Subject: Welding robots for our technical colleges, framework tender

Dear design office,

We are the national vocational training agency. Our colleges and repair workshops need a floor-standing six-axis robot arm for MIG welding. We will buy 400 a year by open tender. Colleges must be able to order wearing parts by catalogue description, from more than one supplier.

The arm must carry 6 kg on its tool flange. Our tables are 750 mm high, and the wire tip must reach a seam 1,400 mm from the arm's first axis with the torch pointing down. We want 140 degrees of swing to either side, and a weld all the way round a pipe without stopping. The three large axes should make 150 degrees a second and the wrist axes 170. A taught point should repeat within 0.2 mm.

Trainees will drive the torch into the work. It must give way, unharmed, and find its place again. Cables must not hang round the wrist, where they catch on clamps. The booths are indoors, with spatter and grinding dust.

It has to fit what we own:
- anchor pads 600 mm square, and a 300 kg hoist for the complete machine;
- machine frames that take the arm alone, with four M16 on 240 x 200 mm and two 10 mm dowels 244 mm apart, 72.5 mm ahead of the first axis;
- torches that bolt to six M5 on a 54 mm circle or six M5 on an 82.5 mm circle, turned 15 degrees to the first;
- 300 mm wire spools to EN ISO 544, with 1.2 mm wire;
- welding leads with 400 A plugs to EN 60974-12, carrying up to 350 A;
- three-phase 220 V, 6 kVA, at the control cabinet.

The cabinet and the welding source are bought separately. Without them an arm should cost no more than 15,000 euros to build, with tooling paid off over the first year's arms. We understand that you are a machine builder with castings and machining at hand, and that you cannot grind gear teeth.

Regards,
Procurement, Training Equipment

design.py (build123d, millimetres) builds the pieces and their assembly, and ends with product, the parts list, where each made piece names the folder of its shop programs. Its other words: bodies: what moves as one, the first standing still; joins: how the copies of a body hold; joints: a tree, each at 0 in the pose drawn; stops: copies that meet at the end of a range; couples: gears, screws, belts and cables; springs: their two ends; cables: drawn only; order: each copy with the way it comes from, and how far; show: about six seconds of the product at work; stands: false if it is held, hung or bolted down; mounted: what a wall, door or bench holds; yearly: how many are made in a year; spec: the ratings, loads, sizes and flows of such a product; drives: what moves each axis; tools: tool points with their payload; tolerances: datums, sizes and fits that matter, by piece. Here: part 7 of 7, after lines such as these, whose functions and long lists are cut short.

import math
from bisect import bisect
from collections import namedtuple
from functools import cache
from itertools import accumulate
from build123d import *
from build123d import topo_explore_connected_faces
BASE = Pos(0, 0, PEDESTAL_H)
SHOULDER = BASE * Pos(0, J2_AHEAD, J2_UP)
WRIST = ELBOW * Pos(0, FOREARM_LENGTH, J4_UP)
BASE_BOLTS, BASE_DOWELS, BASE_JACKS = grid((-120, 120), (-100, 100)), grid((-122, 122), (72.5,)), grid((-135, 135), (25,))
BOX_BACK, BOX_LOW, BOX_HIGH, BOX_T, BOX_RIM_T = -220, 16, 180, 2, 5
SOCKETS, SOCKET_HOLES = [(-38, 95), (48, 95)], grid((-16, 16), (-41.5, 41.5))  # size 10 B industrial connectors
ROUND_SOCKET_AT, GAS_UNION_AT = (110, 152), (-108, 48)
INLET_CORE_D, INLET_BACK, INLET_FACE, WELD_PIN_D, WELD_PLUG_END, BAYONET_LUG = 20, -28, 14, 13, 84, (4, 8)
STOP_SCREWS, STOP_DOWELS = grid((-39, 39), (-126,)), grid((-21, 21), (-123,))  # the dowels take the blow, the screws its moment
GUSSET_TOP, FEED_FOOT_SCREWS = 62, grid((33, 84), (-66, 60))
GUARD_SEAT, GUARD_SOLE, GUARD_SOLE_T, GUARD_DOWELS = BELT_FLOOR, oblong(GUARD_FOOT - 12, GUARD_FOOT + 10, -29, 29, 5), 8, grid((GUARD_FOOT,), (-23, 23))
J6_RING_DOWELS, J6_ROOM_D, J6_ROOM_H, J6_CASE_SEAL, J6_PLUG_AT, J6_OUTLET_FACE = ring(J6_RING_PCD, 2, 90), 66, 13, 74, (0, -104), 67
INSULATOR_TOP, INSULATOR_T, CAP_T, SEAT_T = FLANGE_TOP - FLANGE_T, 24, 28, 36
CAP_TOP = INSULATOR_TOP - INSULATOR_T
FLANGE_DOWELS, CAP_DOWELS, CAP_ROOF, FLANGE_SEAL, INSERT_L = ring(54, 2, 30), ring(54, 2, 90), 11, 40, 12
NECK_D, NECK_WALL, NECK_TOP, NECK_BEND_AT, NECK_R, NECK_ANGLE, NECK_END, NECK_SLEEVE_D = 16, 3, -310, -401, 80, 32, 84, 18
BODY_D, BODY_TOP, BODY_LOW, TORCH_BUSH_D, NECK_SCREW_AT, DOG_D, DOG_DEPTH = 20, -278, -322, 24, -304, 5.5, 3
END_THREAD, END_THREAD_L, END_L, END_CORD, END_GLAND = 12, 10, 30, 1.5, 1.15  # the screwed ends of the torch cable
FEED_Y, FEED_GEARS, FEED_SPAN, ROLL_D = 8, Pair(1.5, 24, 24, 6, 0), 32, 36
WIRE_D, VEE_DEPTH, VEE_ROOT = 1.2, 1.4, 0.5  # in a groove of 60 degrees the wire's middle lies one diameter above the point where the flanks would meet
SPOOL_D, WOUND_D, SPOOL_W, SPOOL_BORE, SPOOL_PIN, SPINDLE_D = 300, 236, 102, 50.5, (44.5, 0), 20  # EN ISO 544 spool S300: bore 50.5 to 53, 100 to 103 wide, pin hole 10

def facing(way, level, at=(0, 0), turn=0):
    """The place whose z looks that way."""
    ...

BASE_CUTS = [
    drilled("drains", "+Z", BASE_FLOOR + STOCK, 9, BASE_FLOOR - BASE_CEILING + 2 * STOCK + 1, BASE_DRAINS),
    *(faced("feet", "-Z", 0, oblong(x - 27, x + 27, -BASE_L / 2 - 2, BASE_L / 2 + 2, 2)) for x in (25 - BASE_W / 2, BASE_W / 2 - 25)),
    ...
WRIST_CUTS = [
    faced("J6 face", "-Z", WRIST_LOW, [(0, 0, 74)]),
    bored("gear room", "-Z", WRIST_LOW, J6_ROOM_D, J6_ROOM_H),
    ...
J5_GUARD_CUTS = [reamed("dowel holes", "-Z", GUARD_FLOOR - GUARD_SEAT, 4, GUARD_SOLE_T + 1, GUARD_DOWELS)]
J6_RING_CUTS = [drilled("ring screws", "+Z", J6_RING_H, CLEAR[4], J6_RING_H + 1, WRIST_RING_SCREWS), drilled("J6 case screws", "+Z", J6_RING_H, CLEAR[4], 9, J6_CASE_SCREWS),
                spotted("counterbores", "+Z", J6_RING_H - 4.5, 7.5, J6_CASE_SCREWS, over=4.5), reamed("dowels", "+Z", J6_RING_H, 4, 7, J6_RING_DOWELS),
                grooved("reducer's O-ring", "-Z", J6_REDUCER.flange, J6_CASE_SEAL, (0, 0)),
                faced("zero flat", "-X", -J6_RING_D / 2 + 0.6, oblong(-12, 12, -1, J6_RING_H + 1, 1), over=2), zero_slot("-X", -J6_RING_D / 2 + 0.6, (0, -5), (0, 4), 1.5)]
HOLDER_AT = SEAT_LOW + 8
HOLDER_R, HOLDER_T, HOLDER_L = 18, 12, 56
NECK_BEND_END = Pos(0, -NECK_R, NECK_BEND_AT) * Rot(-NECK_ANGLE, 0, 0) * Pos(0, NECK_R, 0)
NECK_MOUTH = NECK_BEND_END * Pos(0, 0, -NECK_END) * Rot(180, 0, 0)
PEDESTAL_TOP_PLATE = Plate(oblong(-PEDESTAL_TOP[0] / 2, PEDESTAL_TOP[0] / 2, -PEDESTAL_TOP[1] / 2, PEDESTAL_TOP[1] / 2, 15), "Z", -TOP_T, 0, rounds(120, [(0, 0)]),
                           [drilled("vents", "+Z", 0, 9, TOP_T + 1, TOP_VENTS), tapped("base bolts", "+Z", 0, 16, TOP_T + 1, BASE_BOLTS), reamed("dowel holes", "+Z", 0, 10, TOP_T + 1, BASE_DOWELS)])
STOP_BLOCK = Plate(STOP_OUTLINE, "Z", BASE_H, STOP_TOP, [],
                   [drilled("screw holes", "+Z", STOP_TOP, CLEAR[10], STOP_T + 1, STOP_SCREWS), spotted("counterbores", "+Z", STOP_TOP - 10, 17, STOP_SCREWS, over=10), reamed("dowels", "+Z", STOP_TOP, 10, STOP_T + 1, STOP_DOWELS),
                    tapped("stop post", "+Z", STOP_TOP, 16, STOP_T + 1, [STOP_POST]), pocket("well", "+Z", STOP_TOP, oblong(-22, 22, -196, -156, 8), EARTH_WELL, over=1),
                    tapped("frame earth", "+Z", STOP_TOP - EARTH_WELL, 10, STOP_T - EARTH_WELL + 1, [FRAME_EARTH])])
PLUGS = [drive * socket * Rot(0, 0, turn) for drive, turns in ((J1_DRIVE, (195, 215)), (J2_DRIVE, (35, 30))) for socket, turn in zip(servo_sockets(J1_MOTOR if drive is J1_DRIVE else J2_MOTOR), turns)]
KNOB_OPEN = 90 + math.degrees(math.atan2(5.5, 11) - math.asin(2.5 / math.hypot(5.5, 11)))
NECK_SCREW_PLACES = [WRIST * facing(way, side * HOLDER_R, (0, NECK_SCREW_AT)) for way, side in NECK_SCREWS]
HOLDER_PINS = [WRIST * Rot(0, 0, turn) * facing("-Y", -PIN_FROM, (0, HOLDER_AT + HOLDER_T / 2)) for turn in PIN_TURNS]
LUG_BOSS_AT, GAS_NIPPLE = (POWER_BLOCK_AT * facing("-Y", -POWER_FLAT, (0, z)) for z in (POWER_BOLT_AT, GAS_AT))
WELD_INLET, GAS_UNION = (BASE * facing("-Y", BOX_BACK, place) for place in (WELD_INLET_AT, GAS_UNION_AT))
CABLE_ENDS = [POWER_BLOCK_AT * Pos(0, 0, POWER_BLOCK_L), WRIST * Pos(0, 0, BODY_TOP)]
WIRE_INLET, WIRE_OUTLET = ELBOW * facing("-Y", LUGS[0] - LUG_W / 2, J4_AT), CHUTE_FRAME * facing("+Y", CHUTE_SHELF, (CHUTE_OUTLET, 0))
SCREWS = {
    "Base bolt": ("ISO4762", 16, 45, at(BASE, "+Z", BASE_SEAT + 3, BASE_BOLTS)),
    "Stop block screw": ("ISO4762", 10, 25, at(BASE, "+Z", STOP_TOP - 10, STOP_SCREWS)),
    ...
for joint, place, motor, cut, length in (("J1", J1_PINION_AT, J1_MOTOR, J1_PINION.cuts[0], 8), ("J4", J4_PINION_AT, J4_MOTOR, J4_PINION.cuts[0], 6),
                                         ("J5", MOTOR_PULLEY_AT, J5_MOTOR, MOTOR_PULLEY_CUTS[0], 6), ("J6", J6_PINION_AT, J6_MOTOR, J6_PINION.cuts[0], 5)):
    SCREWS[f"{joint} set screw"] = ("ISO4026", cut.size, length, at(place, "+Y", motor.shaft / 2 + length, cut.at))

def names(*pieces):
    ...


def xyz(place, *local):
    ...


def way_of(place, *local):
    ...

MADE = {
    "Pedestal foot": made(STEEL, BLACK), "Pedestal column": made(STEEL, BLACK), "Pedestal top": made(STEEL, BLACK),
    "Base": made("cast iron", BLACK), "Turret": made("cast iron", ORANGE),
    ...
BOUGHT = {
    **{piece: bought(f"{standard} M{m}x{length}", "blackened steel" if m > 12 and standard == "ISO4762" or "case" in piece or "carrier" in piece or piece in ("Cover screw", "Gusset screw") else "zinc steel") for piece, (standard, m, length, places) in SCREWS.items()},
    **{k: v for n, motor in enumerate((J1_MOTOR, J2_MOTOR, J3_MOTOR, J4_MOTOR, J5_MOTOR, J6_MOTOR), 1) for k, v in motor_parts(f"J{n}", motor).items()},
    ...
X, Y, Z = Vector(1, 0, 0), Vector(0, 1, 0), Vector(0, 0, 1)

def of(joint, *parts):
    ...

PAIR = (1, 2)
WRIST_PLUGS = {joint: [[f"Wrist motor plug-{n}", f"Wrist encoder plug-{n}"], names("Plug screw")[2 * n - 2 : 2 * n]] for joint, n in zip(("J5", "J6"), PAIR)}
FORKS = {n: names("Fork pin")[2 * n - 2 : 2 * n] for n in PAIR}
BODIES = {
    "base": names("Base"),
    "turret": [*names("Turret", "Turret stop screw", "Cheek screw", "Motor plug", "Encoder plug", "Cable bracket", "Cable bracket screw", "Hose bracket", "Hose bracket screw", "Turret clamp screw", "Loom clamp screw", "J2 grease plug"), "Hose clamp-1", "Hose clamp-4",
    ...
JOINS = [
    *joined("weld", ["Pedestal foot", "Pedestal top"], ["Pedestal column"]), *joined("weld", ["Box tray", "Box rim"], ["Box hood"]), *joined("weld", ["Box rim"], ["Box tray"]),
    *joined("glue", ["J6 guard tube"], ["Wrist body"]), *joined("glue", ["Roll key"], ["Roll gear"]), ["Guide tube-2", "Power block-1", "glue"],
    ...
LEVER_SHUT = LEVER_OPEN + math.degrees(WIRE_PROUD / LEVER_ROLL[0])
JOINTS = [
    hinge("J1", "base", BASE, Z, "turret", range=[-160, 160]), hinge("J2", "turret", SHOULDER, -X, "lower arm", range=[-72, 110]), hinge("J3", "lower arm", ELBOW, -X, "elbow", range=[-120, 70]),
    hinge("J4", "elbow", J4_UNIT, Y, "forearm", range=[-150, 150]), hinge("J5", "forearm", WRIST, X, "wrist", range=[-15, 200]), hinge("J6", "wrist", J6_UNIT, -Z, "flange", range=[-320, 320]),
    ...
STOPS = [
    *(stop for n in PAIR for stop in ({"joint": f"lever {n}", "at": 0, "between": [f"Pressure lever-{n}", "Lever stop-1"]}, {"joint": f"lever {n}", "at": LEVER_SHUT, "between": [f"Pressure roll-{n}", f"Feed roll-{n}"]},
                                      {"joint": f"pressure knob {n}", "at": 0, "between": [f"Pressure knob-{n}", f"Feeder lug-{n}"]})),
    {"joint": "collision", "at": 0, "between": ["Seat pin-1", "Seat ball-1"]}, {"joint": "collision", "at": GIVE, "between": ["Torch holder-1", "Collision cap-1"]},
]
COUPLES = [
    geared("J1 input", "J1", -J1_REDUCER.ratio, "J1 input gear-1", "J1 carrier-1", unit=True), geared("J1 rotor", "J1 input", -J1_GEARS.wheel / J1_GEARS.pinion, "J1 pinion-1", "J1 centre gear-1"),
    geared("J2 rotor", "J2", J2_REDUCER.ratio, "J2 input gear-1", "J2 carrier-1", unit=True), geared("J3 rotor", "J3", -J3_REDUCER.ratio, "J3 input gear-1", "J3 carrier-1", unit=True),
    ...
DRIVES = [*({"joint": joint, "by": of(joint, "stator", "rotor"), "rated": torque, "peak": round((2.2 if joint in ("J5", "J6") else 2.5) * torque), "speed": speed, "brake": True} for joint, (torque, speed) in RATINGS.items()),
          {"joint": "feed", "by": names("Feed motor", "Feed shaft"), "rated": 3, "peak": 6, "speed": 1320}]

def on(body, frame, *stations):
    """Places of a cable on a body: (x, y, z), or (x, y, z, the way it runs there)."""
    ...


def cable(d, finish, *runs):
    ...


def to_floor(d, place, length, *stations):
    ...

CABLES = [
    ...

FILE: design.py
    cable(4.5, "steel", on("torch", WRIST, (0, 0, BODY_TOP + END_L, -Z), (0, 0, NECK_BEND_AT, -Z)), on("torch", WRIST * NECK_BEND_END, (0, 0, 0, -Z), (0, 0, -NECK_END - 16, -Z))),
    cable(WIRE_D, "copper", on("elbow", WIRE_INLET, (0, 0, 36, -Z)), on("elbow", CABLE_ENDS[0], (0, 0, END_L, Z))),
    cable(11, "#f4581c plastic", on("lower arm", WIRE_OUTLET, (0, 0, 36, Z)), on("lower arm", SHOULDER, (190, -521, 484, (-0.4, 0, 1))), on("elbow", WIRE_INLET, (0, 0, 36, -Z))),
    to_floor(14, BASE * facing("-Y", BOX_BACK, SOCKETS[0]), 114, (-32, -400, 490), (-20, -410, 130), (-10, -540, 7, -Y)),
    to_floor(14, BASE * facing("-Y", BOX_BACK, SOCKETS[1]), 114, (52, -404, 490), (40, -405, 130), (20, -540, 7, -Y)),
    to_floor(10, BASE * facing("-Y", BOX_BACK, ROUND_SOCKET_AT), 66, (108, -352, 560), (80, -385, 130), (45, -540, 5, -Y)),
    to_floor(14, GAS_UNION, 34, (-95, -360, 440), (-60, -400, 120), (-35, -540, 7, -Y)),
    to_floor(17, WELD_INLET, WELD_PLUG_END, (102, -385, 470), (92, -420, 130), (70, -540, 8.5, -Y)),
]


def put(way, travel, *pieces, **more):
    copies = [copy for piece in pieces for copy in (names(piece) if piece in MADE or piece in BOUGHT else [piece])]
    return {"put": copies, **({"from": list(way), "travel": travel} if way else {}), **more}


def first(*pieces):
    return put(None, 0, *pieces)


def group(name, *steps):
    return {"group": name, "steps": list(steps)}


def servo(joint):
    return of(joint, "motor", "rotor", "stator", "brake", "encoder")


def cycloidal(joint):
    """The input gear of a solid reducer comes loose, and goes in with the motor."""
    return of(joint, "case", "carrier", "cycloidal disc", "crankshaft", "main bearing", "oil seal", *(["input gear"] if joint in ("J1", "J4") else []))


def with_input_gear(joint):
    return group(f"{joint} drive", first(*servo(joint)), put(X, 60, f"{joint} input gear"), put(X, 90, f"{joint} draw bolt"))


def sealed(joint, way):
    return first(*cycloidal(joint)), put(way, 50, f"{joint} case O-ring"), put(-way, 20, f"{joint} dowel")


def tied(piece):
    return first(piece) | {"in_place": "tied"}


def strain_wave(joint):
    return of(joint, "flexspline", "crossed roller bearing", "circular spline", "wave generator")


def out_of(place):
    return Vector(way_of(place))


def one_by_one(piece, travel):
    return [put(out_of(place), travel, copy) for place, copy in zip(SCREWS[piece][3], names(piece))]


CHUTE_WAY, TIP_WAY = out_of(WIRE_OUTLET), out_of(WRIST * NECK_MOUTH)
ORDER = [
    first("Pedestal foot"), put(Z, 50, "Pedestal column"), put(Z, 50, "Pedestal top"), put(Z, 40, "Base dowel"),
    group("J1 gearing", *sealed("J1", Z), put(Z, 40, "J1 centre gear"), put(Z, 50, "J1 gear screw"), put(Z, 20, *of("J1", "bearing inner ring", "bearing outer ring"))),
    group("foot", first("Base"), put(Z, 30, "J1 port O-ring"), put(Y, 20, "J1 inlet plug"), put(Z, 30, "Stop dowel"), put(Z, 30, "Stop block"), put(Z, 40, "Stop block screw"), put(Z, 20, "Stop shim"), put(Z, 40, "Stop post")),
    *(group(f"{joint} tube", first(f"{joint} guard tube"), put(way, 170, f"{joint} tube O-ring")) for joint, way in (("J1", Z), ("J4", -Y))),
    group("waist", first("Turret"), put(-Z, 130, "J1 tube seal"), put(-Z, 130, "J1 wave washer"), put(-Z, 130, "@J1 gearing"), put(-Z, 60, "J1 case screw"),
          put(-Z, 180, "@J1 tube"), put(-Z, 20, "J1 tube screw"), put(-Z, 30, "Turret stop screw"), put(-X, 20, "J1 grease plug"), put(-Z, 70, "@foot"), put(-Z, 180, "J1 carrier screw")),
    put(Z, 40, "@waist"), *({"put": [f"{piece}-{k + 1}"], "path": [[0, 0, 50], [x, 0, 0]]} for piece in ("Washer", "Base bolt") for k, (x, y) in enumerate(BASE_BOLTS)),
    put(-X, 40, "Pointer"), put(-X, 20, "Pointer screw"), put(-Y, 50, "Hose clamp-6"), {"put": names("Base clamp screw"), "path": [[0, 0, 40], [0, -50, 0]]},
    group("box", first("Box tray"), put(Y, 15, "Standoff"), put(-Y, 15, "Harness grommet"), put(Z, 180, "Box hood"), put(-Y, 15, "Box rim"), put(Z, 10, "Nameplate"), put(Z, 10, "Nameplate rivet"), put(-Y, 90, "Battery board"), put(-Y, 90, "Board screw"),
          put(-Y, 90, "Cell holder"), put(-Y, 100, "Cell holder screw"), put(Y, 15, *names("Nut M4")[8:]), put(-Y, 90, "Backup cell")),
    put(-Y, 80, "@box"), put(-Y, 100, "Box screw"), put(Z, 30, "Frame earth screw"), tied("Harness tie"), put(-Y, 90, "Earth lug-1"), put(-Y, 100, "Earth screw-1"),
    group("connectors", first("Connector plate"), put(-Y, 20, "Socket", "Socket hood"), put(-Y, 20, "Encoder socket", "Encoder hood"), put(-Y, 60, "Socket screw"), put(Y, 15, *names("Nut M4")[:8]),
          put(-Y, 20, "Feeder connector"), put(Y, 20, "Connector nut"), put(-Y, 20, "Gas union"), put(Y, 20, "Gas union nut"),
          put(-Y, 40, "Welding inlet", "Inlet insulator"), put(Y, 35, "Inlet nut"), put(Y, 10, "Cable lug-2"), put(Y, 20, "Lug washer-2"), put(Y, 35, "Lug bolt-2")),
    put(-Y, 60, "@connectors"), put(-Y, 20, "Connector plate screw"), put(-Y, 30, "Welding plug", turn={"at": list(WELD_INLET.position), "axis": list(-Y), "angle": 90}),
    put(-X, 20, "Cable bracket"), put(-X, 20, "Cable bracket screw"), put(-X, 20, "Cheek screw"), put(X, 20, "Hose bracket"), put(X, 20, "Hose bracket screw"), put(X, 20, "Hose clamp-1"), put(X, 40, "Turret clamp screw"),
    put(X, 20, "Hose clamp-4"), put(X, 50, "Loom clamp screw"), put(Y, 20, "J2 grease plug"),
    group("J1 drive", first(*servo("J1")), put(-Z, 60, "J1 pinion"), *one_by_one("J1 set screw", 20)), put(Z, 20, "J1 motor O-ring"), put(Z, 70, "@J1 drive"), put(Z, 180, "J1 motor screw"),
    group("J2 gearing", *sealed("J2", -X)), put(X, 100, "@J2 gearing"), put(X, 50, "J2 case screw"), put(-X, 20, "J2 motor O-ring"), with_input_gear("J2"), put(-X, 90, "@J2 drive"), put(-X, 200, "J2 motor screw"),
    *(put(out_of(place), 20, copy) for place, copy in zip(PLUGS[::2] + PLUGS[1::2], names("Motor plug", "Encoder plug"))),
    group("arm", first("Lower arm"), put(-X, 20, "Hub O-ring")), put(X, 20, "@arm"), put(X, 90, "J2 carrier washer"), put(X, 120, "J2 carrier screw"), put(X, 90, "Hub grease plug"), put(X, 80, "Earth lug-2"), put(X, 90, "Earth screw-2"),
    put(X, 10, "Channel cover"), *(tied(copy) for copy in names("Cable tie")), put(X, 20, "Channel cover screw"), put(X, 10, "Hose clamp-3"), put(X, 50, "Arm clamp screw"),
    group("J3 gearing", *sealed("J3", -X)), with_input_gear("J3"),
    group("J4 gearing", *sealed("J4", -Y), put(-Y, 30, "J4 centre gear"), put(-Y, 30, "J4 gear screw"), put(-Y, 15, *of("J4", "bearing inner ring", "bearing outer ring"))),
    group("J4 drive", first(*servo("J4")), put(Y, 40, "J4 pinion"), *one_by_one("J4 set screw", 20)),
    group("elbow", first("Elbow housing"), put(X, 130, "@J3 gearing"), put(X, 50, "J3 case screw"), put(-X, 20, "J3 motor O-ring"), put(-X, 120, "@J3 drive"), put(-X, 180, "J3 motor screw"),
          put(Z, 20, "J3 grease plug"), put(X, 20, "Inlet bush"), put(-Y, 20, "J4 tube seal"), put(Y, 60, "J4 wave washer"), put(Y, 20, "J4 ring"), put(Y, 110, "@J4 gearing"), put(Y, 60, "J4 case screw"),
          put(Y, 120, "@J4 tube"), put(Y, 20, "J4 tube screw"), put(-Y, 10, "J4 motor O-ring"), put(-Y, 40, "@J4 drive"), put(-Y, 150, "J4 motor screw"), put(-X, 20, "J4 grease plug"),
          put(-X, 10, "Zero plate"), put(-X, 15, "Zero plate screw"), put(-X, 10, "Gusset cover"), put(-X, 15, "Gusset screw"), put(-X, 10, "Gusset grommet")),
    put(-X, 20, "@elbow"), put(X, 80, "J3 carrier washer"), put(X, 100, "J3 carrier screw"),
    group("forearm", first("Forearm"), put(-Y, 10, "J4 port O-ring")), put(Y, 20, "@forearm"), put(Y, 150, "J4 carrier screw"), put(Y, 150, "J4 inlet plug"),
    group("J5 gearing", first(*strain_wave("J5")), put(-X, 20, "Wrist pulley"), *one_by_one("Pulley set screw", 20)), put(-X, 60, "@J5 gearing"), put(-X, 40, "J5 case screw"),
    group("J5 drive", first(*servo("J5")), put(-X, 40, "J5 motor plate"), put(X, 130, "J5 motor screw"), put(-X, 30, "Motor pulley"), *one_by_one("J5 set screw", 20),
          *(put(X, 20, *copies) for copies in WRIST_PLUGS["J5"])),
    put(-X, 160, "@J5 drive"), put(-X, 40, "J5 plate screw"), first("Belt") | {"in_place": "wound"}, put(-X, 40, "Lead bush"),
    put(-X, 30, "Guard dowel"), put(-X, 90, "J5 guard tube"), put(-X, 20, "Lead clip-1"), put(-X, 40, "J5 tube screw"), put(-X, 20, "Forearm cover"), put(-X, 20, "Cover screw"),
    group("wrist", first("Wrist body"), put(-X, 15, "J5 dowel"), put(-Z, 20, "J6 ring dowel")),
    put(X, 20, "@wrist"), put(X, 30, "J5 output screw"), put(-X, 15, "J6 grease plug"), put(X, 10, "J6 outlet washer"), put(X, 15, "J6 outlet plug"), put(-Z, 10, "J6 room O-ring"),
    put(Y, 30, "Lead clip-2"), put(Y, 30, "Lead clip screw"), put(Y, 40, "Wrist cover"), put(Y, 20, "Wrist cover screw"),
    group("J6 gearing", first(*strain_wave("J6")), put(Z, 20, "J6 centre gear"), put(Z, 30, "J6 case O-ring"), put(Z, 40, "J6 ring"), put(Z, 30, "J6 case screw")),  # the gear goes on hot, and cools before the O-ring follows
    put(-Z, 40, "@J6 gearing"), put(-Z, 50, "J6 ring screw"), put(Z, 130, "J6 guard tube"),
    group("J6 drive", first(*servo("J6")), put(-Z, 30, "J6 pinion"), *one_by_one("J6 set screw", 15)), put(Z, 10, "J6 motor O-ring"), put(Z, 40, "@J6 drive"), put(Z, 130, "J6 motor screw"),
    *(put(Z, 20, *copies) for copies in WRIST_PLUGS["J6"]), put(Z, 130, "J6 motor cover"), put(Z, 130, "J6 cover screw"),
    group("flange", first("Tool flange"), put(Z, 15, "J6 dowel"), put(Z, 15, "J6 tube seal"), put(Z, 10, "Flange O-ring"), put(-Z, 20, "Flange dowel")), put(-Z, 20, "@flange"), put(-Z, 30, "Flange screw"),
    group("insulator", first("Insulator"), put(-Z, 20, "Thread insert")), put(-Z, 20, "@insulator"), put(-Z, 20, "Insulator washer"), put(-Z, 40, "Insulator screw"),
    group("cap", first("Collision cap"), put(Z, 20, "Cap dowel")), put(-Z, 20, "@cap"), put(-Z, 50, "Cap screw"),
    group("holder", first("Torch holder"), *(put(out_of(place), 30, copy) for place, copy in zip(HOLDER_PINS, names("Seat pin", "Guide pin")))),
    group("collision device", first("Collision seat"), put(Z, 45, "Seat ball"), put(Z, 15, "Seat dowel"), put(Z, 110, "@holder"), put(Z, 50, "Collision spring")),
    put(-Z, 50, "@collision device"), put(-Z, 60, "Seat screw"), put(-Z, 80, "Boot"), put(-Z, 70, "Torch bush"),
    group("neck", first("Torch neck"), put(Z, 20, "Torch body"), first("Neck sleeve") | {"along": "Torch neck-1"}, put(TIP_WAY, 20, "Tip holder"), put(TIP_WAY, 20, "Contact tip"), put(TIP_WAY, 80, "Gas nozzle"),
          put(Z, 10, "Cable end O-ring-2"), put(Z, 20, "Cable end-2")),
    put(-Z, 90, "@neck"), *(put(out_of(place), 20, copy) for place, copy in zip(NECK_SCREW_PLACES, names("Neck screw"))),
    *(group(f"roll {n}", first(f"Roll gear-{n}"), put(X, 15, f"Roll key-{n}"), put(-X, 20, f"Roll bearing-{n}")) for n in PAIR),
    *(group(f"lever {n}", first(f"Pressure lever-{n}"), put(-X, 30, *FORKS[n]), put(-X, 10, f"Roll spacer-{n}"), put(-X, 10, f"Pressure roll-{n}", f"Pressure roll inner ring-{n}"), put(-X, 25, f"Pressure roll screw-{n}")) for n in PAIR),
    group("post", first("Guide post"), put(Y, 50, "Guide tube-1"), put(-X, 15, "Guide screw")), group("outlet", first("Power block"), put(Z, 10, "Lug boss"), put(-Y, 40, "Guide tube-2")),
    group("wire guide", first("Feeder plate"), put(-X, 20, "Roll pin"), put(-X, 20, "@post"), put(-X, 20, "Lever stop"), put(-X, 20, "Feeder lug"), put(X, 25, "Lug screw"), put(-Y, 20, "Conduit fitting-2"), put(Y, 40, "@outlet"),
          put(-X, 15, "Locking screw"), put(-X, 30, "Pressure knob"), put(-Y, 25, "Knob pin"), put(Z, 10, "Cable lug-1"), put(Z, 15, "Lug washer-1"), put(Z, 30, "Lug bolt-1"), put(Z, 10, "Gas nipple")),
    group("feeder", first("Feed motor", "Feed shaft"), put(-X, 30, "@wire guide"), put(-X, 30, "Feeder plate screw"), put(-X, 20, "Feed pinion"), put(-X, 10, "Feed pinion washer"), put(-X, 20, "Feed pinion screw"),
          put(-X, 35, "Roll shim"), put(-X, 35, "@roll 1"), put(-X, 35, "@roll 2"), put(-X, 15, "Guard spacer"), put(-X, 30, "Gear guard"), put(-X, 40, "Guard screw"), put(-X, 30, "Feed roll"), put(-X, 20, "Roll knob"),
          put(-X, 10, "Pivot shim"), put(-X, 20, "@lever 1"), put(-X, 20, "@lever 2"), put(-X, 10, "Lever wave washer"), put(-X, 10, "Lever shim"), put(-X, 25, "Lever pivot")),
    put(Z, 20, "Feeder pad"), put(Z, 150, "@feeder"), *({"put": [copy], "path": [[0, 0, 10], [0, math.copysign(50, y), 0]]} for copy, (x, y) in zip(names("Insulating bush"), FEED_FOOT_SCREWS)),
    put(Z, 30, "Feed motor screw"), group("elbow bracket", first("Elbow bracket"), put(Z, 20, "Wrist connector", "Wrist encoder connector"),
                                       put(-Z, 12, "Wrist connector nut"), put(-Z, 12, "Encoder connector nut")),
    put(X, 80, "@elbow bracket"), put(-Y, 30, "Elbow bracket screw"), put(Z, 20, "Hose clamp-5"), put(Z, 40, "Elbow clamp screw"),
    group("cable end", first("Cable end-1"), put(-Y, 20, "Cable end O-ring-1")), put(Y, 350, "@cable end"),
    group("spool holder", first("Spool bracket"), put(X, 10, "Spool spindle"), put(-X, 35, "Spindle screw")), put(X, 20, "@spool holder"), put(X, 30, "Spool bracket screw"),

    group("spool cover", first("Spool cover"), put(X, 40, "Chute bracket"), put(-X, 20, "Chute screw"), put(CHUTE_WAY, 20, "Conduit fitting-1"), put(-CHUTE_WAY, 12, "Fitting nut"),
          put(-X, 10, "Hose clamp-2"), put(-X, 40, "Chute clamp screw")),
    put(X, 160, "@spool cover"), put(X, 90, "Cover washer"), put(X, 90, "Spool cover screw"), put(X, 140, "Spool hub"), put(X, 90, "Driving pin"),
    put(X, 130, "Wire spool"), put(X, 30, "Spool brake disc"), put(X, 25, "Spool wave washer"), put(X, 25, "Spool nut"),
    put(X, 90, "Spool lid"), put(X, 20, "Lid knob"),
]


def torch_upright(j1, j2, j3, lean=0, **more):
    return {"J1": j1, "J2": j2, "J3": j3, "J5": j2 + j3 + lean, **more}


def fed(angle):
    return {"feed": angle, "spool": round(-angle * ROLL_D / WOUND_D)}


SHOW = [{"move": {f"lever {n}": LEVER_SHUT for n in PAIR}, "seconds": 0.3}, {"move": {f"pressure knob {n}": KNOB_OPEN for n in PAIR}, "seconds": 0.3},
        {"move": torch_upright(-35, 4, 18, J4=12, J6=-100), "seconds": 1}, {"move": torch_upright(-30, 8, 31, 12, J4=20, J6=-170), "seconds": 0.6},
        {"move": torch_upright(-30, 40, -12, 12, J4=20, **fed(600)), "seconds": 1, "steady": True}, {"move": torch_upright(25, 40, -12, 12, J4=-20, **fed(1320)), "seconds": 1.2, "steady": True},
        {"move": torch_upright(25, 40, -12, J4=0, J6=170, **fed(2400)), "seconds": 1.8, "steady": True}, {"move": torch_upright(0, 0, 0, J4=0, J6=0), "seconds": 1.4}]


def located(cuts, pair, position):
    """A pair of dowel holes is held to a close position, so that both dowels go in at once."""
    return {"features": [{"at": xyz(facing(cut.way, cut.level, place), cut.size / 2, 0, -cut.depth / 3), "position": position} for cut in cuts if cut.at == pair for place in pair]}


DOWEL_POSITION, FOOT_POSITION, GUARD_POSITION = 0.02, 0.035, 0.05
TOLERANCES = {"Pedestal top": located(PEDESTAL_TOP_PLATE.cuts, BASE_DOWELS, FOOT_POSITION), "Base": located(BASE_CUTS, BASE_DOWELS, FOOT_POSITION),
              "Stop block": located(STOP_BLOCK.cuts, STOP_DOWELS, DOWEL_POSITION), "J5 guard tube": located(J5_GUARD_CUTS, GUARD_DOWELS, GUARD_POSITION),
              "Wrist body": located(WRIST_CUTS, J6_RING_DOWELS, DOWEL_POSITION), "J6 ring": located(J6_RING_CUTS, J6_RING_DOWELS, DOWEL_POSITION)}

product = {
    "name": "ZK1400-06 six-axis arc welding robot", "yearly": 400,
    "pieces": {**{piece: {"folder": piece.lower().replace(" ", "_"), **spec} for piece, spec in MADE.items()}, **BOUGHT},
    "bodies": BODIES, "joins": JOINS, "joints": JOINTS, "stops": STOPS, "couples": COUPLES, "drives": DRIVES, "cables": CABLES, "order": ORDER, "show": SHOW,
    "springs": [{"copy": "Collision spring-1", "from": ["flange", xyz(WRIST, 0, 0, CAP_TOP - CAP_ROOF)], "to": ["torch", xyz(WRIST, 0, 0, HOLDER_AT + HOLDER_T)]}],
    "tools": [{"on": "Tool flange-1", "at": xyz(WRIST, 0, 0, INSULATOR_TOP), "payload_kg": 6}],
    "stands": False, "mounted": ["Pedestal foot-1"], "tolerances": TOLERANCES,
    "spec": {"grams": 247000, "volts": 220, "watts": 6000, "mates": [["Tool flange-1", "PCD 54"], ["Tool flange-1", "PCD 82.5"]],
             "flows": [{"of": "argon", "bar": 0.5, "in": start, "out": end, "bore": 2}
                       for start, end in ((xyz(GAS_NIPPLE, 0, 0, 18), xyz(CABLE_ENDS[0], 0, 0, END_L - 2)), (xyz(CABLE_ENDS[1], 0, 0, END_L - 2), xyz(WRIST * NECK_MOUTH, 5.8, 0, 53)))]},
}
